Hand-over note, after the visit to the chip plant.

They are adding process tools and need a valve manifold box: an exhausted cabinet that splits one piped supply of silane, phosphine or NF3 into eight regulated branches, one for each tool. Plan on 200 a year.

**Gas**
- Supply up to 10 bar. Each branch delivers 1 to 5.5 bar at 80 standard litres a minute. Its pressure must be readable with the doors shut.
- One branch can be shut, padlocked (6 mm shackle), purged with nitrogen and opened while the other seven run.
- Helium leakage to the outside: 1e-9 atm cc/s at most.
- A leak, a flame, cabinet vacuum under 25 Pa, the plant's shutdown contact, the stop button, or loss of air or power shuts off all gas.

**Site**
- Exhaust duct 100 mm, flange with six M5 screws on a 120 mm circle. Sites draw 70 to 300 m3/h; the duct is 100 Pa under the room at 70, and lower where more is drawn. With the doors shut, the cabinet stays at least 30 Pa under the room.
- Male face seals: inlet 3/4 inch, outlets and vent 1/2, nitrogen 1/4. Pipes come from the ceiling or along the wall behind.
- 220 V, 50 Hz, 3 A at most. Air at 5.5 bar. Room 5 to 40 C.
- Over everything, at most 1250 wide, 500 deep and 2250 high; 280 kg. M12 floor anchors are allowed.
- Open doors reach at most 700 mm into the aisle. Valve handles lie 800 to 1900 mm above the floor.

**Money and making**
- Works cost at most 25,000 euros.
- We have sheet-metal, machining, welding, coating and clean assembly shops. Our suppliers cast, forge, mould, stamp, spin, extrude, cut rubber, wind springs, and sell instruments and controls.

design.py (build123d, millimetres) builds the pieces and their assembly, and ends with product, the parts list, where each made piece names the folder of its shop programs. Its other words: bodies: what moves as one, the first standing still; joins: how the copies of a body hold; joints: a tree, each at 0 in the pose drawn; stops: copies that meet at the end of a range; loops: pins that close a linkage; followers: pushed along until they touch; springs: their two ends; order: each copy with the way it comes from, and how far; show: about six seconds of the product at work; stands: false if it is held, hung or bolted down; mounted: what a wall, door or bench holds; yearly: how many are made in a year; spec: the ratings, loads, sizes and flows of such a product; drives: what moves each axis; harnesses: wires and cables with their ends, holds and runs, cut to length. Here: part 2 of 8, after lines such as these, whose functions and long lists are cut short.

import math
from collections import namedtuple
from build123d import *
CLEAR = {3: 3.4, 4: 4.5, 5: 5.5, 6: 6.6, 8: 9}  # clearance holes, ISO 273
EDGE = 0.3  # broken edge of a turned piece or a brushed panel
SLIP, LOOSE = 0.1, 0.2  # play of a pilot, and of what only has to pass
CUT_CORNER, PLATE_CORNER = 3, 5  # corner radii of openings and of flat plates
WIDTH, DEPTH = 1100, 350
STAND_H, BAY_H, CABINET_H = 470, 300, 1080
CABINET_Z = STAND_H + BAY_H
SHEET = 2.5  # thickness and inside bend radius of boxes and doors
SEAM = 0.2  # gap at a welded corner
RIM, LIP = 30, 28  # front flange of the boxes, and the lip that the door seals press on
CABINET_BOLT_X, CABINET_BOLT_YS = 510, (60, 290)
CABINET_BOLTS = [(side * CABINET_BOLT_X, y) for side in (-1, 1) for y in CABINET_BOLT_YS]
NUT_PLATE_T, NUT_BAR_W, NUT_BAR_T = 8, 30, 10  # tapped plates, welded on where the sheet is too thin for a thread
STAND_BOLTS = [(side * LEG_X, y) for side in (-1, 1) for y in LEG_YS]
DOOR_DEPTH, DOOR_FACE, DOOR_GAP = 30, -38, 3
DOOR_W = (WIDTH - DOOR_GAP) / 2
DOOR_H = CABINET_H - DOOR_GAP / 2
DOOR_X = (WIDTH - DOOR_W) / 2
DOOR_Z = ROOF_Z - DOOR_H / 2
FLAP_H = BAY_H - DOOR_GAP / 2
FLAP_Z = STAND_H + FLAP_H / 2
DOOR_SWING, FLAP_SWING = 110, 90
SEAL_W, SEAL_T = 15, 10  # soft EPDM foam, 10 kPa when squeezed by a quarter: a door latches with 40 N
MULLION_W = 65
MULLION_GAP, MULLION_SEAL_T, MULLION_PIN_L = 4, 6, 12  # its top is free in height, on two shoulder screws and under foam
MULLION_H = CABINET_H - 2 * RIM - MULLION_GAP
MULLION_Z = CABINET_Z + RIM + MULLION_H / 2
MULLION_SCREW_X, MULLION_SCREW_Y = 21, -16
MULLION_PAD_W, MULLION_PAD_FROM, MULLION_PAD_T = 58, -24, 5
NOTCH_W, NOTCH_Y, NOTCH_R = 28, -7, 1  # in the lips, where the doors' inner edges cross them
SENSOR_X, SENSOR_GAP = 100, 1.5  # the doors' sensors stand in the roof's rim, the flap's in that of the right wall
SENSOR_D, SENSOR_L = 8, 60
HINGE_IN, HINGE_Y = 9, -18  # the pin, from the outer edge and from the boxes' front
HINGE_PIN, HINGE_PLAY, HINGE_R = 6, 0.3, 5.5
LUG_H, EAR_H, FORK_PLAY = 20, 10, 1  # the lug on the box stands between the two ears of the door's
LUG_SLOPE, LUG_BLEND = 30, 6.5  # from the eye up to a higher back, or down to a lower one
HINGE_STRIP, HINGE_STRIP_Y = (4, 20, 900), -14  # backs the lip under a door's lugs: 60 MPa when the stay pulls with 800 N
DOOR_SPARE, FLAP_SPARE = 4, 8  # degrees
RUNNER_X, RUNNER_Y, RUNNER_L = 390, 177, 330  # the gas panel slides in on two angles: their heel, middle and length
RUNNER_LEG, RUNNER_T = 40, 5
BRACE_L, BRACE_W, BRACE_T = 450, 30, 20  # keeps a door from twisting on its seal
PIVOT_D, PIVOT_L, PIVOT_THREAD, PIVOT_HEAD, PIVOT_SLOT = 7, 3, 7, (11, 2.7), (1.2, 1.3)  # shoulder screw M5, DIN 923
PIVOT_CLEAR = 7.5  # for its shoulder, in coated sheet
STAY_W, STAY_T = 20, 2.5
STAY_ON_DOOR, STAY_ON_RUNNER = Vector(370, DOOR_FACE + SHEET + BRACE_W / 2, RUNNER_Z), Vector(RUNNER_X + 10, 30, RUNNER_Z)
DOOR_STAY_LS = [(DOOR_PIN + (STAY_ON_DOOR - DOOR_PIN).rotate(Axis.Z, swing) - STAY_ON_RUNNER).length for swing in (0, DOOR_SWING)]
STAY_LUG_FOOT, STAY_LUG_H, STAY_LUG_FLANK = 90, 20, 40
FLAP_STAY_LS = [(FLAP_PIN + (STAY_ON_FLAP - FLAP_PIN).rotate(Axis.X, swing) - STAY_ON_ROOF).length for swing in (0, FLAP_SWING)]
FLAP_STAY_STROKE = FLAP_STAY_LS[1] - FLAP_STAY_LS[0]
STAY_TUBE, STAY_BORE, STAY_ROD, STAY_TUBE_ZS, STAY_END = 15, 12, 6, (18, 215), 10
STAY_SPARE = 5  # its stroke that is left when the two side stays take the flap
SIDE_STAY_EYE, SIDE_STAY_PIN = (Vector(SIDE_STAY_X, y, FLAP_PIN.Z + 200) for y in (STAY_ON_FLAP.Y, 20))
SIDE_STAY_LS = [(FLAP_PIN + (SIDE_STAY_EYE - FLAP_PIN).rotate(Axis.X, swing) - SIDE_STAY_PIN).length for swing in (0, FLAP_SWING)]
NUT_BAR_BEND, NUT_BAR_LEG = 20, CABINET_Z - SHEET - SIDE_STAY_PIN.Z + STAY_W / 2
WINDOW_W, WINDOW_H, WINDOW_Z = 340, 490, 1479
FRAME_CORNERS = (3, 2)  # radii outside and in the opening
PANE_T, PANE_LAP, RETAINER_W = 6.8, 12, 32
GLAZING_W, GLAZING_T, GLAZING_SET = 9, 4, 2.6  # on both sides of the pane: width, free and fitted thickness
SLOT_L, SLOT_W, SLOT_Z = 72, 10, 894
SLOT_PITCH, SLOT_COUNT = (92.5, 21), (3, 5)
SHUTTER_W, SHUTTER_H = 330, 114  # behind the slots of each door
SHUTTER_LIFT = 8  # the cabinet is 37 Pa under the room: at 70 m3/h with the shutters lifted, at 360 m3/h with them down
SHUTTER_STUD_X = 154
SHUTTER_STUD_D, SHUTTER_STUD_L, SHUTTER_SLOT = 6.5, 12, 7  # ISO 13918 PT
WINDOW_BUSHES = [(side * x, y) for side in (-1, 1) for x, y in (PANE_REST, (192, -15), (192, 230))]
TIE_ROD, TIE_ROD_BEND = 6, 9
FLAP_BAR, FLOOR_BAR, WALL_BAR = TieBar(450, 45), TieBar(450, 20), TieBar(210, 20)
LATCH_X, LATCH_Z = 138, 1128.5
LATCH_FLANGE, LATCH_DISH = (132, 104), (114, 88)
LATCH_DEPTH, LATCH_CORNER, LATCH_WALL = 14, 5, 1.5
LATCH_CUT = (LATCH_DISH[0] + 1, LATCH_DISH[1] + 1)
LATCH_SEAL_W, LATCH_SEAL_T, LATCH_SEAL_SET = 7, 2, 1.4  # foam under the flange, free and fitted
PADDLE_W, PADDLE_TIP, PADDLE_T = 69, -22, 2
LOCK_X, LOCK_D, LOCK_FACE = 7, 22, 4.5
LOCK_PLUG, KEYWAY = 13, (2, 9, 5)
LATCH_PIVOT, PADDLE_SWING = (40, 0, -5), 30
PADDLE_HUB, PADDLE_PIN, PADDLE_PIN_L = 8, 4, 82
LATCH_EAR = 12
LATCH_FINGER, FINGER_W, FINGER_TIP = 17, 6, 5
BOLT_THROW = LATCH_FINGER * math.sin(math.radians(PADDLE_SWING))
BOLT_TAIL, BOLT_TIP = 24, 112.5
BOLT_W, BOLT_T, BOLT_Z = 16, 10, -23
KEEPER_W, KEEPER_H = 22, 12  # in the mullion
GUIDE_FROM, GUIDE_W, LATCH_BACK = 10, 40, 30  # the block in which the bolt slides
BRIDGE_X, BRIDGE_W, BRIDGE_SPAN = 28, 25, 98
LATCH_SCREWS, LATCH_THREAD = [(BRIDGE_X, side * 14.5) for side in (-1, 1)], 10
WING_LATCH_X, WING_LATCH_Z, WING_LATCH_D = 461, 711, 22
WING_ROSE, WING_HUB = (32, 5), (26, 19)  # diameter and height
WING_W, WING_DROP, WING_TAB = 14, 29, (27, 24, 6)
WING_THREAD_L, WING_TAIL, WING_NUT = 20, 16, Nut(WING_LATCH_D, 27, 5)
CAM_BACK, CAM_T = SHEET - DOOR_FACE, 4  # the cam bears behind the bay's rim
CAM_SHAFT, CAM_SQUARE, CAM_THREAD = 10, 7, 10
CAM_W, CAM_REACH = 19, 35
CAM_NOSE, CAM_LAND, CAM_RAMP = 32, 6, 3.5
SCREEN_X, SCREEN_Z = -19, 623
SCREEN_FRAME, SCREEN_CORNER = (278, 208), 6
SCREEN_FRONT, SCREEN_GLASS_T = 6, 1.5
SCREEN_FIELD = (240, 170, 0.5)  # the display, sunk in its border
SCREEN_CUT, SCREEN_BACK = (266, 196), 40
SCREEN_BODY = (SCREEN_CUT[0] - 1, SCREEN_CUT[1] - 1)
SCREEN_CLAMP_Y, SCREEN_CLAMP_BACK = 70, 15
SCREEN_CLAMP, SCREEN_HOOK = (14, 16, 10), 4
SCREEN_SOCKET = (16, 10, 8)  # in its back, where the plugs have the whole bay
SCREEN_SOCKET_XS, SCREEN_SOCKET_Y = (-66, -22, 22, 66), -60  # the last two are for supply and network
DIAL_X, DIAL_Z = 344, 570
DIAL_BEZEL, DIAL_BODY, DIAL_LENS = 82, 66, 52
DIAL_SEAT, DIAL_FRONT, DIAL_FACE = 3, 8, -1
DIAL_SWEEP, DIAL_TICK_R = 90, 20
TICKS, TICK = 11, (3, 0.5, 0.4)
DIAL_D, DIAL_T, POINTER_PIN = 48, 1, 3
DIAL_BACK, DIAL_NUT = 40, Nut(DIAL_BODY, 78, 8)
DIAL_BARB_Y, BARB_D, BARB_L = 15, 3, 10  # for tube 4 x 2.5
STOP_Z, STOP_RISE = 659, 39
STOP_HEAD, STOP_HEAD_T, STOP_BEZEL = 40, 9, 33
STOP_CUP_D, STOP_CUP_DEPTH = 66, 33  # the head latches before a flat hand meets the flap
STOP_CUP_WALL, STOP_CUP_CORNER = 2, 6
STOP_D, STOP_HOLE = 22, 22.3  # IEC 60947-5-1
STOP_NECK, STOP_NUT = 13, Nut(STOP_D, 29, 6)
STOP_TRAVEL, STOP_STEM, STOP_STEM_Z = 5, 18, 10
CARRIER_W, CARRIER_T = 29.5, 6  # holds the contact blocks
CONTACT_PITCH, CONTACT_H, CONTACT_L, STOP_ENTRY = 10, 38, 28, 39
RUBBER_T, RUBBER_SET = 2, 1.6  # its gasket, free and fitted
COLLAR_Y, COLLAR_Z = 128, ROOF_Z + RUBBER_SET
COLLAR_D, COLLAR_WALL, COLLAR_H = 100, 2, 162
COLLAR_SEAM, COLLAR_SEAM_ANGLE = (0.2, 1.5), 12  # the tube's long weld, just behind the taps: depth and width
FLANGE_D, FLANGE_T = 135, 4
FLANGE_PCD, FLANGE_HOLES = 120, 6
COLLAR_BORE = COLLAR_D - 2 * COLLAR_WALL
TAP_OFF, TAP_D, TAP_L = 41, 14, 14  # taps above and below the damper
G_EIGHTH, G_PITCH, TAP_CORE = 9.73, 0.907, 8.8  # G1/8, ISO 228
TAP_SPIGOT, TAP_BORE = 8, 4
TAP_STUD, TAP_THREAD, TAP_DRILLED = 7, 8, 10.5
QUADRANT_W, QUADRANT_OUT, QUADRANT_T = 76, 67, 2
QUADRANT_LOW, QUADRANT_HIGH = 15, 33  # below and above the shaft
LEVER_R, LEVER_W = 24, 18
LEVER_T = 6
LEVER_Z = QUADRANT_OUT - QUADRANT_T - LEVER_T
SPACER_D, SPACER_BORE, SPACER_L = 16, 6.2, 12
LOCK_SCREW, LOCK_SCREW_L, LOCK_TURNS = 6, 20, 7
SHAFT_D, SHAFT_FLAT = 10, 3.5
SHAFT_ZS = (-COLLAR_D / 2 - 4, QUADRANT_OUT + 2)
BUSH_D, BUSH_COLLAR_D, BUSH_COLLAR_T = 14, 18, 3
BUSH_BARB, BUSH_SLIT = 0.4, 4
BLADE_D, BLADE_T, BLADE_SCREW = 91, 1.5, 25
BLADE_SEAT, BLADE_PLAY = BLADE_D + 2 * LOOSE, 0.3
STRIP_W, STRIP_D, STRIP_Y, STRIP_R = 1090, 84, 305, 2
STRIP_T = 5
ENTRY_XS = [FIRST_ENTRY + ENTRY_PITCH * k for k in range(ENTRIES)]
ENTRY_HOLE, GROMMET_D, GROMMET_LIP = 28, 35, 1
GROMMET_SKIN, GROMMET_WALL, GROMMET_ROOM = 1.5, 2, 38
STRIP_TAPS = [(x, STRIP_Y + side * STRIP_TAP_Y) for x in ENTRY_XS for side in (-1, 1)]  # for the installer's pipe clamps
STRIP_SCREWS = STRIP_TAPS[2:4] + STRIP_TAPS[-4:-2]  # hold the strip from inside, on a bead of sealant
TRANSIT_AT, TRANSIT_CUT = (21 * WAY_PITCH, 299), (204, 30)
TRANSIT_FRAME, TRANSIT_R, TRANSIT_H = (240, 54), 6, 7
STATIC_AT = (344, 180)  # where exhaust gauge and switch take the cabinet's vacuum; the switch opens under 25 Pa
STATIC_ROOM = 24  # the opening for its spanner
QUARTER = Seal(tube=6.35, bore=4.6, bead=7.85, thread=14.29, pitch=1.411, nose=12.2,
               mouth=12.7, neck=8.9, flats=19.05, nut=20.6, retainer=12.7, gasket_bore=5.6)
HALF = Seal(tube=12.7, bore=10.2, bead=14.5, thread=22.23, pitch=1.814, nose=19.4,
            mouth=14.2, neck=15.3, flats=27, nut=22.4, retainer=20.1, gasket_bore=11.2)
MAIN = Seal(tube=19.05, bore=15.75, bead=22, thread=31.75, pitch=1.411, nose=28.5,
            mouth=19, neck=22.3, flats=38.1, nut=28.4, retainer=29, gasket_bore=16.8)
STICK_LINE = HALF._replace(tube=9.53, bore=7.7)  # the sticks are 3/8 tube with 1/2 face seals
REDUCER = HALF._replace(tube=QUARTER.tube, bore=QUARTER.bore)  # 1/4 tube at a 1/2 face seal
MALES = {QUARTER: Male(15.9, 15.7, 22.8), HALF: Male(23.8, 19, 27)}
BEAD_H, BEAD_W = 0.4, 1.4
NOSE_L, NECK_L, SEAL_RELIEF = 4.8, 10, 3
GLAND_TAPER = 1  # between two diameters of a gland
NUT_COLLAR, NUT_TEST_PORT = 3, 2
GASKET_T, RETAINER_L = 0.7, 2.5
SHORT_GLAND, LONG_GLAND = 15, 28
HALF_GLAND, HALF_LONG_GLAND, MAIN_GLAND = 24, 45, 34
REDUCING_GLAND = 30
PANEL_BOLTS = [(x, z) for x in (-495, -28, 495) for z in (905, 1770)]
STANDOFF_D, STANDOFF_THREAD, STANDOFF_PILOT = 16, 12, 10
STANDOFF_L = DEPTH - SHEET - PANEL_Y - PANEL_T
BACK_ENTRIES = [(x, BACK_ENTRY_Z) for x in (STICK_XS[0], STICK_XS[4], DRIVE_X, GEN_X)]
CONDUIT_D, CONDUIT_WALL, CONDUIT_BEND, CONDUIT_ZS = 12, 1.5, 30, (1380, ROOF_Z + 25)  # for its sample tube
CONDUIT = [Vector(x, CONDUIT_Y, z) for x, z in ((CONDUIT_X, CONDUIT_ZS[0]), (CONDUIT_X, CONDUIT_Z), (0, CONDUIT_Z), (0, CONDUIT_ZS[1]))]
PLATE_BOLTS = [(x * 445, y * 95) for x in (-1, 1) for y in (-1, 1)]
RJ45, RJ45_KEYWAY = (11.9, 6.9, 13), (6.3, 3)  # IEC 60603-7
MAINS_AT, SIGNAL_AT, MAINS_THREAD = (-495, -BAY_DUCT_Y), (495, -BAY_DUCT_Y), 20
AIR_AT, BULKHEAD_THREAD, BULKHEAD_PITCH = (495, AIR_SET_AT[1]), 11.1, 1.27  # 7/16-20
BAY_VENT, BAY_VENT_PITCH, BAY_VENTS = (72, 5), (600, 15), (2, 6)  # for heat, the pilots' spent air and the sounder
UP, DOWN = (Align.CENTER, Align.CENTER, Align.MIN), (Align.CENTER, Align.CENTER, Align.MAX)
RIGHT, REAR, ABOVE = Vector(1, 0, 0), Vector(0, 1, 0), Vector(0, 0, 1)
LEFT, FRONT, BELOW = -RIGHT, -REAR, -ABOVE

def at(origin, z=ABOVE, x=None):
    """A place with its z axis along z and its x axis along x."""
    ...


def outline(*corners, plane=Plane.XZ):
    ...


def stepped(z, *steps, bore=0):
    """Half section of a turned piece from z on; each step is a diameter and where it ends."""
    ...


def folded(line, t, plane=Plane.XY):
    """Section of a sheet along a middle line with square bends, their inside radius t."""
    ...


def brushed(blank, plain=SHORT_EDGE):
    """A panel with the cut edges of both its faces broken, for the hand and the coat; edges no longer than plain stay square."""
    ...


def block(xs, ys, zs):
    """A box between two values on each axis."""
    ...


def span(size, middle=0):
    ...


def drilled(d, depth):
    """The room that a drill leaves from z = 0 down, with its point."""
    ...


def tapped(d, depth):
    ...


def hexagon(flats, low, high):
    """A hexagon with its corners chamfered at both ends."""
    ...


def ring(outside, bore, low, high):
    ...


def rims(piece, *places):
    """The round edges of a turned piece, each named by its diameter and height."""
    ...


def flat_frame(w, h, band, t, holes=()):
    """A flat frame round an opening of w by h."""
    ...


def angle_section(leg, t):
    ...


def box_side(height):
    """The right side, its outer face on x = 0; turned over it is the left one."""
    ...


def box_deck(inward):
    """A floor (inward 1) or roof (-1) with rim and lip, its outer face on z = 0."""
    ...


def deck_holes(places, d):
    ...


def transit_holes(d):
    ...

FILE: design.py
def mullion_holes(d):
    with BuildSketch() as holes:
        add(deck_holes([(side * MULLION_SCREW_X, MULLION_SCREW_Y) for side in (-1, 1)], d))
        with Locations((0, -LIP)):
            RectangleRounded(NOTCH_W, 2 * (LIP + NOTCH_Y), NOTCH_R)
    return holes.sketch


def flange_holes(bore, d):
    with BuildSketch() as holes:
        Circle(bore / 2)
        with PolarLocations(FLANGE_PCD / 2, FLANGE_HOLES):
            Circle(d / 2)
    return holes.sketch


def sensor_holes(*places):
    with BuildPart() as holes:
        with Locations(*[at((x, 0, z), REAR) for x, z in places]):
            Cylinder((SENSOR_D + LOOSE) / 2, SHEET, align=UP)
    return holes.part


def make_bay_side():
    return brushed(box_side(BAY_H))


def bay_sensor_side_blank():
    with BuildPart() as side:
        add(box_side(BAY_H))
        add(sensor_holes((-RIM / 2, WING_LATCH_Z - STAND_H - BAY_H / 2)), mode=Mode.SUBTRACT)
    return side.part


def make_bay_sensor_side():
    return brushed(bay_sensor_side_blank())


def make_cabinet_side():
    return brushed(box_side(CABINET_H))


def make_bay_floor():
    with BuildPart() as floor:
        add(box_deck(1))
        extrude(deck_holes(STAND_BOLTS, CLEAR[8]), amount=SHEET, mode=Mode.SUBTRACT)
    return floor.part


def make_bay_roof():
    with BuildPart() as roof:
        add(box_deck(-1))
        for holes in (deck_holes(CABINET_BOLTS, CLEAR[8]), deck_holes([STATIC_AT], STATIC_ROOM), transit_holes(CLEAR[5])):
            extrude(holes, amount=-SHEET, mode=Mode.SUBTRACT)
    return roof.part


def make_cabinet_floor():
    with BuildPart() as floor:
        add(box_deck(1))
        for holes in (deck_holes(CABINET_BOLTS, CLEAR[8]), deck_holes([STATIC_AT], 5), transit_holes(CLEAR[5]), mullion_holes(CLEAR[5])):
            extrude(holes, amount=RIM, mode=Mode.SUBTRACT)
    return floor.part


def make_cabinet_roof():
    exhaust = Pos(0, COLLAR_Y) * flange_holes(COLLAR_BORE, CLEAR[5])
    entries = deck_holes([(x, STRIP_Y) for x in ENTRY_XS], GROMMET_ROOM)
    with BuildPart() as roof:
        add(box_deck(-1))
        for holes in (exhaust, entries, deck_holes(STRIP_SCREWS, CLEAR[5]), mullion_holes(PIVOT_CLEAR)):
            extrude(holes, amount=-RIM, mode=Mode.SUBTRACT)
        add(sensor_holes((-SENSOR_X, -RIM / 2), (SENSOR_X, -RIM / 2)), mode=Mode.SUBTRACT)
    return roof.part


def nut_bar_line():
    """Its middle line, from the rear end to the bend and down the leg."""
    y, z = SIDE_STAY_PIN.Y, -NUT_BAR_T / 2
    return [Vector(0, CABINET_BOLT_YS[1] + NUT_BAR_W / 2, z), Vector(0, y, z), Vector(0, y, -NUT_BAR_LEG)]


def nut_bar_pivots():
    """One in each edge of the leg, so that the bar fits on either side."""
    return [at(nut_bar_line()[-1] + ABOVE * STAY_W / 2 + way * NUT_BAR_W / 2, way) for way in (LEFT, RIGHT)]


def make_nut_bar():
    """Takes the cabinet's bolts under the bay's roof; its front end is bent down, and carries a side stay of the flap."""
    with BuildPart() as bar:
        with BuildLine() as path:
            FilletPolyline(*nut_bar_line(), radius=NUT_BAR_BEND)
        with BuildSketch(Plane(at(nut_bar_line()[0], FRONT))):
            Rectangle(NUT_BAR_W, NUT_BAR_T)
        sweep(path=path.wire())
        extrude(deck_holes([(0, y) for y in CABINET_BOLT_YS], 8), amount=-NUT_BAR_T, mode=Mode.SUBTRACT)  # M8
        with Locations(*nut_bar_pivots()):
            add(tapped(5, PIVOT_THREAD + 2), mode=Mode.SUBTRACT)
    return bar.part


def make_transit_nut_frame():
    with BuildPart() as frame:
        with BuildSketch():
            with Locations(TRANSIT_AT):
                RectangleRounded(*TRANSIT_FRAME, TRANSIT_R)
            add(transit_holes(5), mode=Mode.SUBTRACT)  # M5
        extrude(amount=-NUT_PLATE_T)
    return frame.part


def make_collar_nut_ring():
    return flange(COLLAR_BORE, NUT_PLATE_T, hole=5)  # M5


def make_sample_conduit():
    """Leads the gas detector's tube up the right wall, under the roof and into the throat of the exhaust."""
    with BuildPart() as conduit:
        with BuildLine() as path:
            FilletPolyline(*[corner - CONDUIT[0] for corner in CONDUIT], radius=CONDUIT_BEND)
        with BuildSketch():
            Circle(CONDUIT_D / 2)
            Circle(CONDUIT_D / 2 - CONDUIT_WALL, mode=Mode.SUBTRACT)
        sweep(path=path.wire())
    return conduit.part


def runner_taps():
    return [(end * (RUNNER_Y - STAY_ON_RUNNER.Y), STAY_ON_RUNNER.X - RUNNER_X, 0) for end in (-1, 1)]


def make_panel_runner():
    """Its leg along y is the track. It is tapped for a door's stay at both ends, and so fits on either side."""
    with BuildPart() as runner:
        extrude(angle_section(RUNNER_LEG, RUNNER_T), amount=RUNNER_L / 2, both=True)
        with Locations(*runner_taps()):
            Hole(5 / 2)  # M5
    return runner.part


def tie_bar_line(bar):
    return [Vector(side * bar.length / 2, 0, z) for side, z in ((-1, 0), (-1, bar.height), (1, bar.height), (1, 0))]


def tie_bar(bar):
    """It stands on the sheet at z = 0; cables are tied along it."""
    with BuildPart() as rod:
        with BuildLine() as path:
            FilletPolyline(*tie_bar_line(bar), radius=TIE_ROD_BEND)
        with BuildSketch():
            with Locations(tie_bar_line(bar)[0]):
                Circle(TIE_ROD / 2)
        sweep(path=path.wire())
    return rod.part


def make_flap_tie_bar():
    return tie_bar(FLAP_BAR)


def make_floor_tie_bar():
    return tie_bar(FLOOR_BAR)


def make_wall_tie_bar():
    return tie_bar(WALL_BAR)


def make_mullion_nut_pad():
    with BuildPart() as pad:
        with BuildSketch():
            with Locations((0, (MULLION_PAD_FROM - SHEET) / 2)):
                RectangleRounded(MULLION_PAD_W, -MULLION_PAD_FROM - SHEET, CUT_CORNER)
            add(mullion_holes(5), mode=Mode.SUBTRACT)  # M5
        extrude(amount=MULLION_PAD_T)
    return pad.part


def bay_back_blank():
    with BuildPart() as back:
        with BuildSketch():
            Rectangle(WIDTH - 2 * SHEET, BAY_H)
            add(deck_holes(PLATE_BOLTS, STANDOFF_PILOT), mode=Mode.SUBTRACT)
            for place, d in ((MAINS_AT, MAINS_THREAD), (SIGNAL_AT, MAINS_THREAD), (AIR_AT, BULKHEAD_THREAD)):
                with Locations(place):
                    Circle(d / 2 + LOOSE, mode=Mode.SUBTRACT)
            with GridLocations(*BAY_VENT_PITCH, *BAY_VENTS):
                SlotOverall(*BAY_VENT, mode=Mode.SUBTRACT)
        extrude(amount=SHEET)
    return back.part


def make_bay_back():
    return brushed(bay_back_blank())


def cabinet_back_blank():
    with BuildPart() as back:
        with BuildSketch():
            Rectangle(WIDTH - 2 * SHEET, CABINET_H)
            for places, d in ((BACK_ENTRIES, ENTRY_HOLE), (PANEL_BOLTS, STANDOFF_PILOT)):
                add(deck_holes([(x, z - CABINET_Z - CABINET_H / 2) for x, z in places], d), mode=Mode.SUBTRACT)
        extrude(amount=SHEET)
    return back.part


def make_cabinet_back():
    return brushed(cabinet_back_blank())


def make_standoff():
    """Its pilot finds the place in the back, and is welded shut and ground flush from outside."""
    with BuildPart() as standoff:
        revolve(stepped(-SHEET, (STANDOFF_PILOT - SEAM, 0), (STANDOFF_D, STANDOFF_L)), Axis.Z)
        chamfer(rims(standoff, (STANDOFF_PILOT, -SHEET), (STANDOFF_D, STANDOFF_L)), EDGE)
        with Locations((0, 0, STANDOFF_L)):
            add(tapped(8, STANDOFF_THREAD), mode=Mode.SUBTRACT)
    return standoff.part


def roof_strip_blank():
    with BuildPart() as strip:
        with BuildSketch():
            with Locations((0, STRIP_Y)):
                RectangleRounded(STRIP_W, STRIP_D, STRIP_R)
            add(deck_holes([(x, STRIP_Y) for x in ENTRY_XS], ENTRY_HOLE), mode=Mode.SUBTRACT)
            add(deck_holes(STRIP_TAPS, 5), mode=Mode.SUBTRACT)  # M5
        extrude(amount=STRIP_T)
    return strip.part


def make_roof_strip():
    return brushed(roof_strip_blank(), plain=STRIP_T)


def grommet(grip):
    """The installer pierces its membrane."""
    with BuildPart() as piece:
        revolve(stepped(-GROMMET_SKIN, (ENTRY_HOLE + 2 * GROMMET_LIP, 0), (ENTRY_HOLE, grip), (GROMMET_D, grip + GROMMET_LIP)), Axis.Z)
        Cylinder(ENTRY_HOLE / 2 - GROMMET_WALL, grip + GROMMET_LIP, align=UP, mode=Mode.SUBTRACT)
    return piece.part


def make_entry_grommet():
    return grommet(STRIP_T)


def make_back_grommet():
    return grommet(SHEET)


# ======== Doors, flap and mullion: pans with their face on z = 0 and their edges folded to -z

def pan(w, h):
    with BuildPart() as sheet:
        Box(w, h, DOOR_DEPTH, align=DOWN)
        fillet(sheet.edges().group_by(Axis.Z)[-1], 2 * SHEET)
        with BuildPart(mode=Mode.SUBTRACT) as room:
            with Locations((0, 0, -SHEET)):
                Box(w - 2 * SHEET, h - 2 * SHEET, DOOR_DEPTH, align=DOWN)
            fillet(room.edges().group_by(Axis.Z)[-1], SHEET)
        with GridLocations(w - 2 * SHEET, h - 2 * SHEET, 2, 2):
            Box(2 * SHEET, 2 * SHEET, 2 * SHEET, align=DOWN, mode=Mode.SUBTRACT)  # corner reliefs, filled by the weld
        with GridLocations(w - 2 * SHEET - SEAM, h - SHEET, 2, 2):
            Box(SEAM, SHEET, DOOR_DEPTH, align=DOWN, mode=Mode.SUBTRACT)
    return sheet.part


def intake_slots():
    with BuildSketch() as slots:
        with GridLocations(*SLOT_PITCH, *SLOT_COUNT):
            SlotOverall(SLOT_L, SLOT_W)
    return slots.sketch


def right_door_blank():
    with BuildPart() as door:
        add(pan(DOOR_W, DOOR_H))
        with BuildSketch():
            with Locations((0, WINDOW_Z - DOOR_Z)):
                RectangleRounded(WINDOW_W, WINDOW_H, FRAME_CORNERS[1])
            with Locations((LATCH_X - DOOR_X, LATCH_Z - DOOR_Z)):
                RectangleRounded(*LATCH_CUT, CUT_CORNER)
            add(Pos(0, SLOT_Z - DOOR_Z) * intake_slots())
        extrude(amount=-SHEET, mode=Mode.SUBTRACT)
    return door.part


def left_door_blank():
    with BuildPart() as door:
        add(right_door_blank())
        mirror(about=Plane.YZ, mode=Mode.REPLACE)
    return door.part


def make_right_door():
    return brushed(right_door_blank())


def make_left_door():
    return brushed(left_door_blank())


def make_intake_shutter():
    """It is slid until the gauge shows the vacuum that is wanted at the site's exhaust, and clamped to the door by two nuts."""
    with BuildPart() as shutter:
        with BuildSketch():
            RectangleRounded(SHUTTER_W, SHUTTER_H, PLATE_CORNER)
            add(intake_slots(), mode=Mode.SUBTRACT)
            with GridLocations(2 * SHUTTER_STUD_X, 0, 2, 1):
                SlotCenterToCenter(SHUTTER_LIFT, SHUTTER_SLOT, rotation=90, mode=Mode.SUBTRACT)
        extrude(amount=SHEET)
    return shutter.part


def control_flap_blank():
    with BuildPart() as flap:
        add(pan(WIDTH, FLAP_H))
        with BuildSketch():
            with Locations((SCREEN_X, SCREEN_Z - FLAP_Z)):
                Rectangle(*SCREEN_CUT)
            with Locations((DIAL_X, DIAL_Z - FLAP_Z)):
                Circle(DIAL_BODY / 2 + LOOSE)
            with Locations((DIAL_X, STOP_Z - FLAP_Z)):
                Circle(STOP_CUP_D / 2)
            with Locations((0, WING_LATCH_Z - FLAP_Z)), GridLocations(2 * WING_LATCH_X, 0, 2, 1):
                Circle(WING_LATCH_D / 2 + LOOSE)
        extrude(amount=-SHEET, mode=Mode.SUBTRACT)
    return flap.part


def make_control_flap():
    return brushed(control_flap_blank())


def make_mullion():
    """Its face looks into the cabinet; the doors seal on its edges."""
    face_y = DOOR_DEPTH - LIP
    bolt_z, latch_y = DOOR_FACE - BOLT_Z - face_y, LATCH_Z - MULLION_Z
    with BuildPart() as mullion:
        add(pan(MULLION_W, MULLION_H))
        with Locations((0, latch_y, bolt_z - BOLT_T / 2 - SLIP)):
            Box(MULLION_W, KEEPER_W, KEEPER_H, align=UP, mode=Mode.SUBTRACT)
        for end, d in ((FRONT, CLEAR[5]), (REAR, PIVOT_CLEAR)):
            with Locations(*[at((side * MULLION_SCREW_X, 0, MULLION_SCREW_Y - face_y), end) for side in (-1, 1)]):
                Cylinder(d / 2, MULLION_H, align=UP, mode=Mode.SUBTRACT)
        with Locations((0, 0, NOTCH_Y - face_y)):
            Box(NOTCH_W, CABINET_H, DOOR_DEPTH, align=DOWN, mode=Mode.SUBTRACT)
    return mullion.part


def make_mullion_seal():
    with BuildPart() as seal:
        with BuildSketch():
            with Locations((0, -(LIP + SHEET) / 2)):
                Rectangle(MULLION_W, LIP - SHEET)
            add(mullion_holes(PIVOT_CLEAR), mode=Mode.SUBTRACT)
        extrude(amount=MULLION_SEAL_T)
    return seal.part


def fixed_lug(swing, backing=0):
    """The pin is on z, x points out of the gutter. The lug's back leaves the pan's edge room for the swing."""
    foot, turn = HINGE_IN + SHEET - RIM + backing, math.radians(swing)
    back = (HINGE_IN - SHEET) * math.sin(turn) + (DOOR_FACE + DOOR_DEPTH - HINGE_Y) * math.cos(turn)
    slope, rise = math.radians(LUG_SLOPE), [(0, back)]
    if back > HINGE_R:
        rise = [(HINGE_R * math.sin(slope), HINGE_R * math.cos(slope)), ((HINGE_R - back * math.cos(slope)) / math.sin(slope), back)]
    with BuildPart() as lug:
        with BuildSketch() as section:
            Polygon((foot, -HINGE_R), (0, -HINGE_R), *rise, (foot, back), align=None)
            Circle(HINGE_R)
            if back < HINGE_R:
                fillet(section.vertices().sort_by_distance((-HINGE_R, back, 0))[0], LUG_BLEND)
            Circle(HINGE_PIN / 2, mode=Mode.SUBTRACT)
        extrude(amount=LUG_H / 2, both=True)
    return lug.part


def make_hinge_strip():
    with BuildPart() as strip:
        Box(*HINGE_STRIP)
    return strip.part


def make_cabinet_hinge_lug():
    return fixed_lug(DOOR_SWING + DOOR_SPARE, backing=HINGE_STRIP[0])


def make_bay_hinge_lug():
    return fixed_lug(FLAP_SWING + FLAP_SPARE)


def make_door_hinge_lug():
    """A fork that fills the pan's corner, welded to the pan's edge on both sides of the fixed lug."""
    foot, edge, bend, top = DOOR_FACE + SHEET - HINGE_Y, HINGE_IN - SHEET, SHEET + SEAM, DOOR_FACE + DOOR_DEPTH - HINGE_Y
    with BuildPart() as lug:
        with BuildSketch():
            Polygon((-HINGE_R, foot), (edge - bend, foot), (edge, foot + bend), (edge, top), (edge / 2, top),
                    (-HINGE_R, HINGE_R / 2), align=None)
            Circle((HINGE_PIN + HINGE_PLAY) / 2, mode=Mode.SUBTRACT)
        extrude(amount=(LUG_H + FORK_PLAY) / 2 + EAR_H, both=True)
        add(block((-RIM, RIM), (-HINGE_R - FORK_PLAY, top), span(LUG_H + FORK_PLAY)), mode=Mode.SUBTRACT)
    return lug.part


def make_door_brace():
    """The stay's pivot is screwed into its underside."""
    with BuildPart() as brace:
        Box(BRACE_L, BRACE_W, BRACE_T, align=UP)
        with Locations(at((STAY_ON_DOOR.X - DOOR_X, 0, 0), BELOW)):
            add(tapped(5, PIVOT_THREAD + 2), mode=Mode.SUBTRACT)
    return brace.part


def slotted_stay(shut, opened):
    """The end of its slot is the stop."""
    first, last, eye = shut - PIVOT_D, opened - HINGE_PLAY / 2, PIVOT_D + HINGE_PLAY
    with BuildPart() as stay:
        with BuildSketch():
            SlotCenterPoint((opened / 2, 0), (0, 0), STAY_W)
            SlotCenterPoint(((first + last) / 2, 0), (last, 0), eye, mode=Mode.SUBTRACT)
            Circle(eye / 2, mode=Mode.SUBTRACT)
        extrude(amount=STAY_T)
    return stay.part

def make_door_stay():
    """100 N on the open door's edge pull on it with 800 N."""
    return slotted_stay(*DOOR_STAY_LS)


def make_flap_side_stay():
    """On an arm of 130, a lean of 400 N on the open flap's edge pulls on each with 500 N, or on one with 950 N: 30 MPa."""
    return slotted_stay(*SIDE_STAY_LS)


def make_stay_lug():
    with BuildPart() as lug:
        with BuildSketch() as section:
            with Locations((0, -STAY_LUG_H)):
                Trapezoid(STAY_LUG_FOOT, STAY_LUG_H + STAY_W / 2, STAY_LUG_FLANK, align=(Align.CENTER, Align.MIN))
            fillet(section.vertices().group_by(Axis.Y)[-1], PLATE_CORNER)
            Circle(5 / 2, mode=Mode.SUBTRACT)  # M5
        extrude(amount=-NUT_PLATE_T)
    return lug.part


def stay_eye(z, root):
    """The flat end of the flap's stay, with its hole at z."""
    with BuildPart() as eye:
        with BuildSketch(Plane.YZ):
            SlotCenterPoint((0, (z + root) / 2), (0, z), STAY_TUBE - 1)
            with Locations((0, z)):
                Circle((PIVOT_D + SLIP) / 2, mode=Mode.SUBTRACT)
        extrude(amount=STAY_T / 2, both=True)
    return eye.part


def make_flap_stay_tube():
    """Oil brakes the rod on its way out, and lets it go back freely."""
    low, high = STAY_TUBE_ZS
    with BuildPart() as tube:
        revolve(stepped(low, (STAY_TUBE, high)), Axis.Z)
        add(stay_eye(0, low))
        revolve(stepped(low + STAY_END, (STAY_BORE, high - STAY_END), (STAY_ROD + SLIP, high)), Axis.Z, mode=Mode.SUBTRACT)
    return tube.part


def make_flap_stay_rod():
    piston, eye = STAY_TUBE_ZS[1] - STAY_END - FLAP_STAY_STROKE - STAY_SPARE, FLAP_STAY_LS[0]
    with BuildPart() as rod:
        revolve(stepped(piston - STAY_END, (STAY_BORE - SLIP, piston), (STAY_ROD, eye - STAY_TUBE)), Axis.Z)
        add(stay_eye(eye, eye - STAY_TUBE))
    return rod.part


def make_door_seal():
    return flat_frame(WIDTH / 2 - RIM - MULLION_W / 2 + SHEET - SEAL_W, CABINET_H - 2 * RIM + SHEET - SEAL_W, SEAL_W, SEAL_T)


def make_flap_seal():
    return flat_frame(WIDTH - 2 * RIM + SHEET - SEAL_W, BAY_H - 2 * RIM + SHEET - SEAL_W, SEAL_W, SEAL_T)


def make_window_pane():
    with BuildPart() as pane:
        with BuildSketch():
            RectangleRounded(WINDOW_W + 2 * PANE_LAP, WINDOW_H + 2 * PANE_LAP, FRAME_CORNERS[0])
        extrude(amount=PANE_T)
    return pane.part


def make_window_gasket():
    return flat_frame(WINDOW_W, WINDOW_H, GLAZING_W, GLAZING_T)


def make_window_retainer():
    """Seen from behind the door, with y downward."""
    return flat_frame(WINDOW_W, WINDOW_H, RETAINER_W, SHEET, [(x, -y) for x, y in WINDOW_BUSHES])


# ======== Paddle slam latch: on the door's face, x toward the mullion

def make_latch_housing():
    ear_xs = span(LATCH_EAR, LATCH_PIVOT[0])
    with BuildPart() as housing:
        with BuildSketch(Plane.XY.offset(LATCH_SEAL_SET)):
            RectangleRounded(*LATCH_FLANGE, LATCH_CORNER)
        extrude(amount=LATCH_WALL)
        chamfer(housing.edges().group_by(Axis.Z)[-1], 1)
        with BuildSketch(Plane.XY.offset(-LATCH_DEPTH)):
            RectangleRounded(*LATCH_DISH, LATCH_CORNER)
        extrude(amount=LATCH_DEPTH + LATCH_SEAL_SET)
        with BuildSketch(Plane.XY.offset(LATCH_WALL - LATCH_DEPTH)):
            RectangleRounded(*(side - 2 * LATCH_WALL for side in LATCH_DISH), LATCH_CORNER - LATCH_WALL)
        extrude(amount=LATCH_DEPTH + LATCH_SEAL_SET, mode=Mode.SUBTRACT)
        add(block((GUIDE_FROM, LATCH_DISH[0] / 2), span(GUIDE_W), (-LATCH_BACK, -LATCH_DEPTH)))
        add(block((BOLT_TAIL - BOLT_THROW, BOLT_TIP), span(BOLT_W + LOOSE), span(BOLT_T + LOOSE, BOLT_Z)), mode=Mode.SUBTRACT)
        add(block((BOLT_TAIL, ear_xs[1]), span(FINGER_W + 1), (BOLT_Z, 0)), mode=Mode.SUBTRACT)
        for side in (-1, 1):
            add(block(ear_xs, (side * (PADDLE_W / 2 + LOOSE), side * LATCH_DISH[1] / 2), (-LATCH_DEPTH, 0)))
        with Locations(at(LATCH_PIVOT, REAR)):
            Cylinder((PADDLE_PIN + SLIP) / 2, PADDLE_PIN_L + 2 * LOOSE, mode=Mode.SUBTRACT)
        with Locations(*[(x, y, -LATCH_BACK) for x, y in LATCH_SCREWS]):
            Cylinder(5 / 2, LATCH_THREAD, align=UP, mode=Mode.SUBTRACT)  # M5
    return housing.part


def make_latch_paddle():
    """Its finger draws the bolt; the back of the lock barrel is its rest."""
    x, _, z = LATCH_PIVOT
    with BuildPart() as paddle:
        add(block((PADDLE_TIP, x + (PADDLE_HUB + 1) / 2), span(PADDLE_W), (0, PADDLE_T)))
        add(block(span(FINGER_W, x), span(PADDLE_W), (z, 0)))
        add(block(span(FINGER_W / 2, x), span(FINGER_W), (z - LATCH_FINGER, z)))
        with Locations(at(LATCH_PIVOT, REAR)):
            Cylinder(PADDLE_HUB / 2, PADDLE_W)
            Cylinder(PADDLE_PIN / 2, PADDLE_PIN_L)
        with Locations(at((x, 0, z - LATCH_FINGER), REAR)):
            Cylinder(FINGER_TIP / 2, FINGER_W)
        with Locations((LOCK_X, 0, LOCK_FACE)):
            Cylinder(LOCK_D / 2, LOCK_FACE + LATCH_DEPTH - LATCH_WALL, align=DOWN)
        chamfer(paddle.edges().group_by(Axis.Z)[-1], 1.5)
        with Locations((LOCK_X, 0, LOCK_FACE)):
            Cylinder(LOCK_PLUG / 2, 1, mode=Mode.SUBTRACT)
            Box(*KEYWAY, align=DOWN, mode=Mode.SUBTRACT)
    return paddle.part


def make_latch_bolt():
    """The long slot for the finger lets it slam with the paddle at rest."""
    (back, front), (finger, beyond) = span(BOLT_T, BOLT_Z), span(FINGER_TIP, LATCH_PIVOT[0])
    side = outline((BOLT_TAIL, back), (BOLT_TIP - 8, back), (BOLT_TIP, front - 1), (BOLT_TIP, front), (BOLT_TAIL, front))
    with BuildPart() as bolt:
        extrude(side, amount=BOLT_W / 2, both=True)
        add(block((finger, beyond + BOLT_THROW + 1), span(FINGER_W + 1), (back, front)), mode=Mode.SUBTRACT)
    return bolt.part


def make_latch_bridge():
    """Its legs stand on the door; when its web meets the latch, the seal under the flange is squeezed."""
    leg, web = BRIDGE_SPAN / 2, -LATCH_BACK - SHEET / 2
    section = folded([(-leg, -SHEET), (-leg, web), (leg, web), (leg, -SHEET)], SHEET, Plane.YZ.offset(BRIDGE_X))
    with BuildPart() as bridge:
        extrude(section, amount=BRIDGE_W / 2, both=True)
        with Locations(*LATCH_SCREWS):
            Hole(CLEAR[5] / 2)
    return bridge.part


def make_latch_seal():
    return flat_frame(*LATCH_CUT, LATCH_SEAL_W, LATCH_SEAL_T)


# ======== On the flap: each seats on z = 0 and looks to +z

def make_wing_latch_body():
    with BuildPart() as body:
        revolve(stepped(SLIP - CAM_BACK, (WING_TAIL, -WING_THREAD_L), (WING_LATCH_D, 0), WING_ROSE, bore=CAM_SHAFT + SLIP), Axis.Z)
        chamfer(rims(body, WING_ROSE), 2)
    return body.part


def make_wing_latch_knob():
    (tab_w, tab_l, tab_t), back, front = WING_TAB, WING_ROSE[1] + 1, WING_HUB[1] + 1
    tab_z = front + 7
    wing = outline((6, back), (6, front), (-4, front + 3), (-WING_DROP, tab_z), (-WING_DROP, front - 4), (-20, back), plane=Plane.YZ)
    with BuildPart() as knob:
        revolve(stepped(-CAM_BACK, (CAM_SHAFT, WING_ROSE[1]), WING_HUB), Axis.Z)
        fillet(knob.edges().group_by(Axis.Z)[-1], 4)
        extrude(wing, amount=WING_W / 2, both=True)
        with BuildSketch(Plane.XZ.offset(WING_DROP)):
            with Locations((0, tab_z)):
                RectangleRounded(tab_w, tab_l, 4)  # thumb tab
        extrude(amount=-tab_t)
        with Locations((0, 0, -CAM_BACK - CAM_T)):
            Box(CAM_SQUARE, CAM_SQUARE, CAM_T, align=UP)
            Cylinder(5 / 2, CAM_THREAD, align=UP, mode=Mode.SUBTRACT)  # M5
    return knob.part


def make_wing_latch_cam():
    """The ramp round its nose draws the flap onto the seal."""
    land, r = CAM_LAND / 2, CAM_NOSE / 2
    ramp = outline((land, -CAM_BACK), (r, -CAM_BACK), (r, -CAM_BACK - CAM_RAMP), plane=Plane.XZ.offset(-CAM_REACH))
    with BuildPart() as cam:
        with BuildSketch(Plane.XY.offset(-CAM_BACK)):
            SlotCenterPoint((0, CAM_REACH / 2), (0, 0), CAM_W)
            with Locations((0, CAM_REACH)):
                Circle(r)
            Rectangle(CAM_SQUARE + SLIP / 2, CAM_SQUARE + SLIP / 2, mode=Mode.SUBTRACT)
        extrude(amount=-CAM_T)
        revolve(ramp, Axis((0, CAM_REACH, 0), ABOVE), 180, mode=Mode.SUBTRACT)
        for flank in (ramp, ramp.mirror(Plane.YZ)):
            extrude(flank, amount=CAM_REACH - CAM_W / 2, dir=FRONT, mode=Mode.SUBTRACT)
    return cam.part


def make_wing_latch_nut():
    return hex_nut(*WING_NUT)


def network_socket():
    """The hollow of an RJ45 socket, under z = 0, with the keyway for the plug's latch."""
    with BuildPart() as hollow:
        Box(*RJ45, align=DOWN)
        with Locations((0, -RJ45[1] / 2)):
            Box(RJ45_KEYWAY[0], 2 * RJ45_KEYWAY[1], RJ45[2], align=DOWN)
    return hollow.part


def make_touch_panel():
    with BuildPart() as housing:
        with BuildSketch():
            RectangleRounded(*SCREEN_FRAME, SCREEN_CORNER)
        extrude(amount=SCREEN_FRONT - SCREEN_GLASS_T)
        Box(*SCREEN_BODY, SCREEN_BACK, align=DOWN)
        chamfer(housing.edges().group_by(Axis.Z)[0], 5)
        with Locations(*[(x, SCREEN_SOCKET_Y, -SCREEN_BACK) for x in SCREEN_SOCKET_XS[:-1]]):
            Box(*SCREEN_SOCKET, align=UP, mode=Mode.SUBTRACT)
        with Locations(at((SCREEN_SOCKET_XS[-1], SCREEN_SOCKET_Y, -SCREEN_BACK), BELOW, RIGHT)):
            add(network_socket(), mode=Mode.SUBTRACT)
        with Locations((0, 0, -SCREEN_CLAMP_BACK)), GridLocations(SCREEN_BODY[0], 2 * SCREEN_CLAMP_Y, 2, 2):
            Box(2 * SCREEN_HOOK, *SCREEN_CLAMP[1:], mode=Mode.SUBTRACT)  # pockets for the clamps
        with Locations((0, SCREEN_CLAMP_Y, -SCREEN_BACK)), GridLocations(12, 0, 16, 1):
            Box(3, 25, 4, mode=Mode.SUBTRACT)  # vents
    return housing.part


def make_touch_glass():
    with BuildPart() as glass:
        with BuildSketch(Plane.XY.offset(SCREEN_FRONT)):
            RectangleRounded(*SCREEN_FRAME, SCREEN_CORNER)
        extrude(amount=-SCREEN_GLASS_T)
        with Locations((0, 0, SCREEN_FRONT)):
            Box(*SCREEN_FIELD, align=DOWN, mode=Mode.SUBTRACT)
    return glass.part


def make_touch_panel_clamp():
    """Hooks into the housing's side at x = 0; its screw bears on the back of the flap."""
    with BuildPart() as clamp:
        with Locations((SCREEN_CLAMP[0] / 2 - SCREEN_HOOK, 0, -SCREEN_CLAMP_BACK)):
            Box(*SCREEN_CLAMP)
        with Locations((6, 0, -SHEET)):
            Cylinder(2, 26, align=DOWN)
    return clamp.part


def make_exhaust_gauge():
    r, body, seat, dial, floor = DIAL_BEZEL / 2, DIAL_BODY / 2, DIAL_LENS / 2 + 3, DIAL_D / 2, DIAL_FACE - DIAL_T
    bezel = [(r, 0), (r, 2), (r - 3, 4), (seat, 5), (seat, DIAL_SEAT)]
    with BuildPart() as gauge:
        revolve(outline((0, -DIAL_BACK), (body, -DIAL_BACK), (body, 0), *bezel, (dial, DIAL_SEAT), (dial, floor), (0, floor)), Axis.Z)
        with Locations((0, 0, -DIAL_BACK)), GridLocations(0, 2 * DIAL_BARB_Y, 1, 2):
            Cylinder(BARB_D / 2, BARB_L, align=DOWN)  # one barb for the cabinet, one open to the vented bay
    return gauge.part


def make_exhaust_gauge_dial():
    with BuildPart() as dial:
        revolve(stepped(DIAL_FACE - DIAL_T, (DIAL_D - SLIP, DIAL_FACE), bore=POINTER_PIN), Axis.Z)
        with Locations((0, 0, DIAL_FACE)), PolarLocations(DIAL_TICK_R, TICKS, 90 - DIAL_SWEEP / 2, DIAL_SWEEP, endpoint=True):
            Box(*TICK, mode=Mode.SUBTRACT)
    return dial.part


def pointer(face, angle, tail, tip):
    with BuildPart() as needle:
        with BuildSketch(Plane.XY.offset(face + 0.4)):
            Polygon((-tail, -1.4), (tip, -0.4), (tip, 0.4), (-tail, 1.4), align=None, rotation=angle)
        extrude(amount=0.6)
        revolve(stepped(face - DIAL_T, (POINTER_PIN, face), (5, face + 1)), Axis.Z)
    return needle.part


def make_exhaust_gauge_pointer():
    return pointer(DIAL_FACE, 90 + DIAL_SWEEP / 2, tail=5, tip=DIAL_TICK_R)


def make_exhaust_gauge_lens():
    with BuildPart() as lens:
        revolve(stepped(DIAL_SEAT, (DIAL_LENS, DIAL_FRONT)), Axis.Z)
        chamfer(lens.edges().group_by(Axis.Z)[-1], 1)
    return lens.part


def make_exhaust_gauge_nut():
    return round_nut(*DIAL_NUT)


def make_stop_cup():
    """The button seats on its floor at z = 0; its rim is welded to the back of the flap."""
    with BuildPart() as cup:
        for wall, mode in ((STOP_CUP_WALL, Mode.ADD), (0, Mode.SUBTRACT)):
            with BuildPart(mode=mode) as side:
                revolve(stepped(-wall, (STOP_CUP_D + 2 * wall, STOP_CUP_DEPTH - SHEET)), Axis.Z)
                fillet(side.edges().group_by(Axis.Z)[0], STOP_CUP_CORNER + wall)
        Hole(STOP_HOLE / 2)
    return cup.part


def make_stop_button_body():
    top = STOP_RISE - STOP_HEAD_T - STOP_TRAVEL - 0.5
    with BuildPart() as body:
        revolve(stepped(-STOP_NECK, (STOP_D, 0), (STOP_BEZEL, top)), Axis.Z)
        revolve(stepped(STOP_STEM_Z - STOP_TRAVEL, (STOP_STEM + 3 * SLIP, top)), Axis.Z, mode=Mode.SUBTRACT)
    return body.part


def make_stop_button_head():
    with BuildPart() as head:
        revolve(stepped(STOP_STEM_Z, (STOP_STEM, STOP_RISE - STOP_HEAD_T), (STOP_HEAD, STOP_RISE)), Axis.Z)
        fillet(head.edges().group_by(Axis.Z)[-1], 2.5)
    return head.part


def make_stop_button_nut():
    return round_nut(*STOP_NUT)


def make_stop_button_contacts():
    with BuildPart() as contacts:
        with Locations((0, 0, -STOP_NECK)):
            Box(CARRIER_W, CARRIER_W, CARRIER_T, align=DOWN)
        with Locations((0, 0, -STOP_NECK - CARRIER_T)), GridLocations(CONTACT_PITCH, 0, 2, 1):
            Box(CONTACT_PITCH - EDGE, CONTACT_H, CONTACT_L, align=DOWN)
        with Locations((0, 0, -STOP_ENTRY)), GridLocations(CONTACT_PITCH, CONTACT_H, 2, 2):
            Box(4.5, 12, 4.5, mode=Mode.SUBTRACT)  # wire entries
    return contacts.part


# ======== Exhaust collar and damper: about the point where their axes cross

def make_collar_tube():
    with BuildPart() as tube:
        add(ring(COLLAR_D, COLLAR_BORE, -COLLAR_H / 2, COLLAR_H / 2))
        with PolarLocations(COLLAR_D / 2, 1, COLLAR_SEAM_ANGLE):
            Box(*COLLAR_SEAM, COLLAR_H - 2 * FLANGE_T, align=(Align.MAX, Align.CENTER, Align.CENTER), mode=Mode.SUBTRACT)
        with Locations(at((0, 0, 0), REAR)):
            Cylinder(BUSH_D / 2, 2 * COLLAR_D, mode=Mode.SUBTRACT)
        with Locations(*[at((0, 0, way * TAP_OFF), RIGHT) for way in (-1, 1)]):
            Cylinder(TAP_SPIGOT / 2, COLLAR_D, align=UP, mode=Mode.SUBTRACT)
    return tube.part


def flange(bore, t, hole=CLEAR[5]):
    with BuildPart() as disc:
        with BuildSketch():
            Circle(FLANGE_D / 2)
            add(flange_holes(bore, hole), mode=Mode.SUBTRACT)
        extrude(amount=t)
    return disc.part


def make_collar_flange():
    return flange(COLLAR_D + SEAM, FLANGE_T)


def make_collar_gasket():
    return flange(COLLAR_BORE, RUBBER_T)


def make_collar_tap():
    with BuildPart() as tap:
        revolve(stepped(-COLLAR_WALL, (TAP_SPIGOT - SLIP, 0), (TAP_D, TAP_L), bore=TAP_BORE), Axis.Z)
        chamfer(rims(tap, (TAP_SPIGOT, -COLLAR_WALL), (TAP_D, TAP_L)), EDGE)
        with Locations((0, 0, TAP_L)):
            Cylinder(G_EIGHTH / 2, TAP_THREAD, align=DOWN, mode=Mode.SUBTRACT)
            add(drilled(TAP_CORE, TAP_DRILLED), mode=Mode.SUBTRACT)
    return tap.part


def make_tap_fitting():
    with BuildPart() as fitting:
        revolve(stepped(-TAP_STUD, (G_EIGHTH, 0), (11, 20), (7, 22)), Axis.Z)
        add(hexagon(14, 0, 5))
        add(hexagon(14, 8, 19))
    return fitting.part


def make_damper_quadrant():
    """Like lever, shaft and bushes: z along the damper's shaft to the front, y up."""
    x, z = (QUADRANT_W - QUADRANT_T) / 2, QUADRANT_OUT - QUADRANT_T / 2
    foot = math.sqrt((COLLAR_D / 2) ** 2 - (QUADRANT_W / 2 - QUADRANT_T) ** 2)
    section = folded([(-x, foot), (-x, z), (x, z), (x, foot)], QUADRANT_T, Plane.XZ.offset(QUADRANT_LOW))
    with BuildPart() as quadrant:
        extrude(section, amount=QUADRANT_LOW + QUADRANT_HIGH, dir=REAR)
        with BuildSketch(Plane.XY.offset(QUADRANT_OUT)):
            Circle(SHAFT_D / 2 + BLADE_PLAY)
            with BuildLine(mode=Mode.PRIVATE) as swing:
                CenterArc((0, 0), LEVER_R, 90, 90)
            SlotArc(swing.edge(), SPACER_BORE)
        extrude(amount=-QUADRANT_T, mode=Mode.SUBTRACT)
    return quadrant.part


def bush_neck_zs():
    """From behind the tube's wall, where that is nearest to the middle, to its outside."""
    return math.sqrt((COLLAR_D / 2 - COLLAR_WALL) ** 2 - (BUSH_D / 2 + BUSH_BARB) ** 2), COLLAR_D / 2


def make_damper_bush():
    """The slit lets it close until its barb snaps in behind the tube's wall; the shaft then keeps it open."""
    nose, (catch, seat), barb = BLADE_D / 2 + BLADE_PLAY, bush_neck_zs(), BUSH_D + 2 * BUSH_BARB
    with BuildPart() as bush:
        revolve(stepped(nose, (barb, catch), (BUSH_D, seat), (BUSH_COLLAR_D, seat + BUSH_COLLAR_T), bore=SHAFT_D + SLIP), Axis.Z)
        chamfer(rims(bush, (barb, nose)), 2 * BUSH_BARB)
        add(block((0, BUSH_COLLAR_D), span(BUSH_SLIT), (nose, seat + BUSH_COLLAR_T)), mode=Mode.SUBTRACT)
    return bush.part


def make_damper_shaft():
    with BuildPart() as shaft:
        revolve(stepped(SHAFT_ZS[0], (SHAFT_D, SHAFT_ZS[1])), Axis.Z)
        chamfer(shaft.edges().filter_by(GeomType.CIRCLE), 0.5)
        add(block((-SHAFT_D, SHAFT_D), (-BLADE_T / 2, SHAFT_D), span(BLADE_SEAT)), mode=Mode.SUBTRACT)
        add(block((-SHAFT_D, SHAFT_D), (SHAFT_FLAT, SHAFT_D), (LEVER_Z, COLLAR_D)), mode=Mode.SUBTRACT)
        with Locations(*[at((0, 0, way * BLADE_SCREW), REAR) for way in (-1, 1)]):
            Hole(2)  # M4
    return shaft.part


def make_damper_blade():
    with BuildPart() as blade:
        Cylinder(BLADE_D / 2, BLADE_T)
        with GridLocations(0, 2 * BLADE_SCREW, 1, 2):
            Hole(CLEAR[4] / 2)
    return blade.part


def make_damper_lever():
    with BuildPart() as lever:
        with BuildSketch(Plane.XY.offset(QUADRANT_OUT - QUADRANT_T)):
            with Locations((-LEVER_R / 2, 0)):
                SlotCenterToCenter(LEVER_R, LEVER_W)
            Circle((SHAFT_D + SLIP) / 2, mode=Mode.SUBTRACT)
            with Locations((0, SHAFT_FLAT + SLIP / 2)):
                Rectangle(SHAFT_D, 2, align=(Align.CENTER, Align.MIN))  # flat that drives the shaft
            with Locations((-LEVER_R, 0)):
                Circle(LOCK_SCREW / 2, mode=Mode.SUBTRACT)
        extrude(amount=-LEVER_T)
    return lever.part


def make_damper_spacer():
    return ring(SPACER_D, SPACER_BORE, 0, SPACER_L)


def make_wing_screw():
    with BuildPart() as screw:
        Cone(6.5, 5.5, 8, align=UP)
        with BuildSketch(Plane.XZ):
            for side in (-1, 1):
                with Locations(Location((side * 7, 8), (0, 0, side * 42))):
                    SlotCenterToCenter(9, 9.5)
        extrude(amount=1.6, both=True)
        Cylinder(LOCK_SCREW / 2, LOCK_SCREW_L, align=DOWN)
    return screw.part


# ======== Face-seal parts: the bead's top lies on z = 0 and looks to -z

def beaded(seal, *corners):
    """Half section of a sealing face with its round bead and nose, going on through the corners."""
    inner, outer = (seal.bead - BEAD_W) / 2, (seal.bead + BEAD_W) / 2
    with BuildSketch(Plane.XZ) as section:
        with BuildLine():
            ThreePointArc((inner, BEAD_H), (seal.bead / 2, 0), (outer, BEAD_H))
            Polyline((outer, BEAD_H), (seal.nose / 2, BEAD_H), (seal.nose / 2, NOSE_L), *corners, (seal.bore / 2, BEAD_H), (inner, BEAD_H))
        make_face()
    return section.sketch


def male_end(seal, length):
    r, root, run_out = seal.thread / 2, seal.nose / 2, length - SEAL_RELIEF
    with BuildPart() as end:
        revolve(beaded(seal, (r, NOSE_L + r - root), (r, run_out), (root, run_out), (root, length), (seal.bore / 2, length)), Axis.Z)
    return end.part


def shank(seal):
    """The corners of a gland's half section from its head, over the neck that centres the nut, to the tube's size."""
    return [(seal.neck / 2, NOSE_L), (seal.neck / 2, NECK_L), (seal.tube / 2, NECK_L + GLAND_TAPER)]


def gland(seal, length):
    with BuildPart() as piece:
        revolve(beaded(seal, *shank(seal), (seal.tube / 2, length), (seal.bore / 2, length)), Axis.Z)
    return piece.part


def female_nut(seal):
    back = seal.nut - seal.mouth
    with BuildPart() as nut:
        add(hexagon(seal.flats, -seal.mouth, back - NUT_COLLAR))
        Cylinder(seal.flats / 2 - 0.6, back, align=UP)
        revolve(stepped(-seal.mouth, (seal.thread, NOSE_L), (seal.neck + LOOSE, back)), Axis.Z, mode=Mode.SUBTRACT)
        with Locations(at((0, 0, 0), REAR)):
            Hole(NUT_TEST_PORT / 2)
    return nut.part


def male_nut(seal):
    with BuildPart() as nut:
        revolve(stepped(NOSE_L, (seal.thread, MALES[seal].start)), Axis.Z)
        add(hexagon(*MALES[seal]))
        Hole((seal.neck + LOOSE) / 2)
    return nut.part


def gasket(seal):
    """With its retainer, which clips over the gland's nose and keeps it centred."""
    with BuildPart() as piece:
        revolve(stepped(-GASKET_T, (seal.retainer, RETAINER_L), bore=seal.gasket_bore), Axis.Z)
        Cylinder(seal.nose / 2, RETAINER_L, align=UP, mode=Mode.SUBTRACT)
    return piece.part


def make_quarter_short_gland():
    return gland(QUARTER, SHORT_GLAND)


def make_quarter_long_gland():
    return gland(QUARTER, LONG_GLAND)


def make_half_gland():
    return gland(STICK_LINE, HALF_GLAND)


def make_half_long_gland():
    return gland(STICK_LINE, HALF_LONG_GLAND)


def make_reducing_gland():
    return gland(REDUCER, REDUCING_GLAND)


def make_main_gland():
    return gland(MAIN, MAIN_GLAND)


def make_quarter_nut():
    return female_nut(QUARTER)


def make_quarter_union():
    with BuildPart() as union:
        with Locations(*[at(way * LONG_GLAND, -way) for way in (BELOW, ABOVE)]):
            add(gland(QUARTER, LONG_GLAND))
    return union.part


def make_union_nut():
    return female_nut(QUARTER)


def make_half_nut():
    return female_nut(HALF)


def make_main_nut():
    return female_nut(MAIN)


def make_quarter_male_nut():
    return male_nut(QUARTER)


def make_half_male_nut():
    return male_nut(HALF)


def make_quarter_gasket():
    return gasket(QUARTER)


def make_half_gasket():
    return gasket(HALF)


def make_main_gasket():
    return gasket(MAIN)
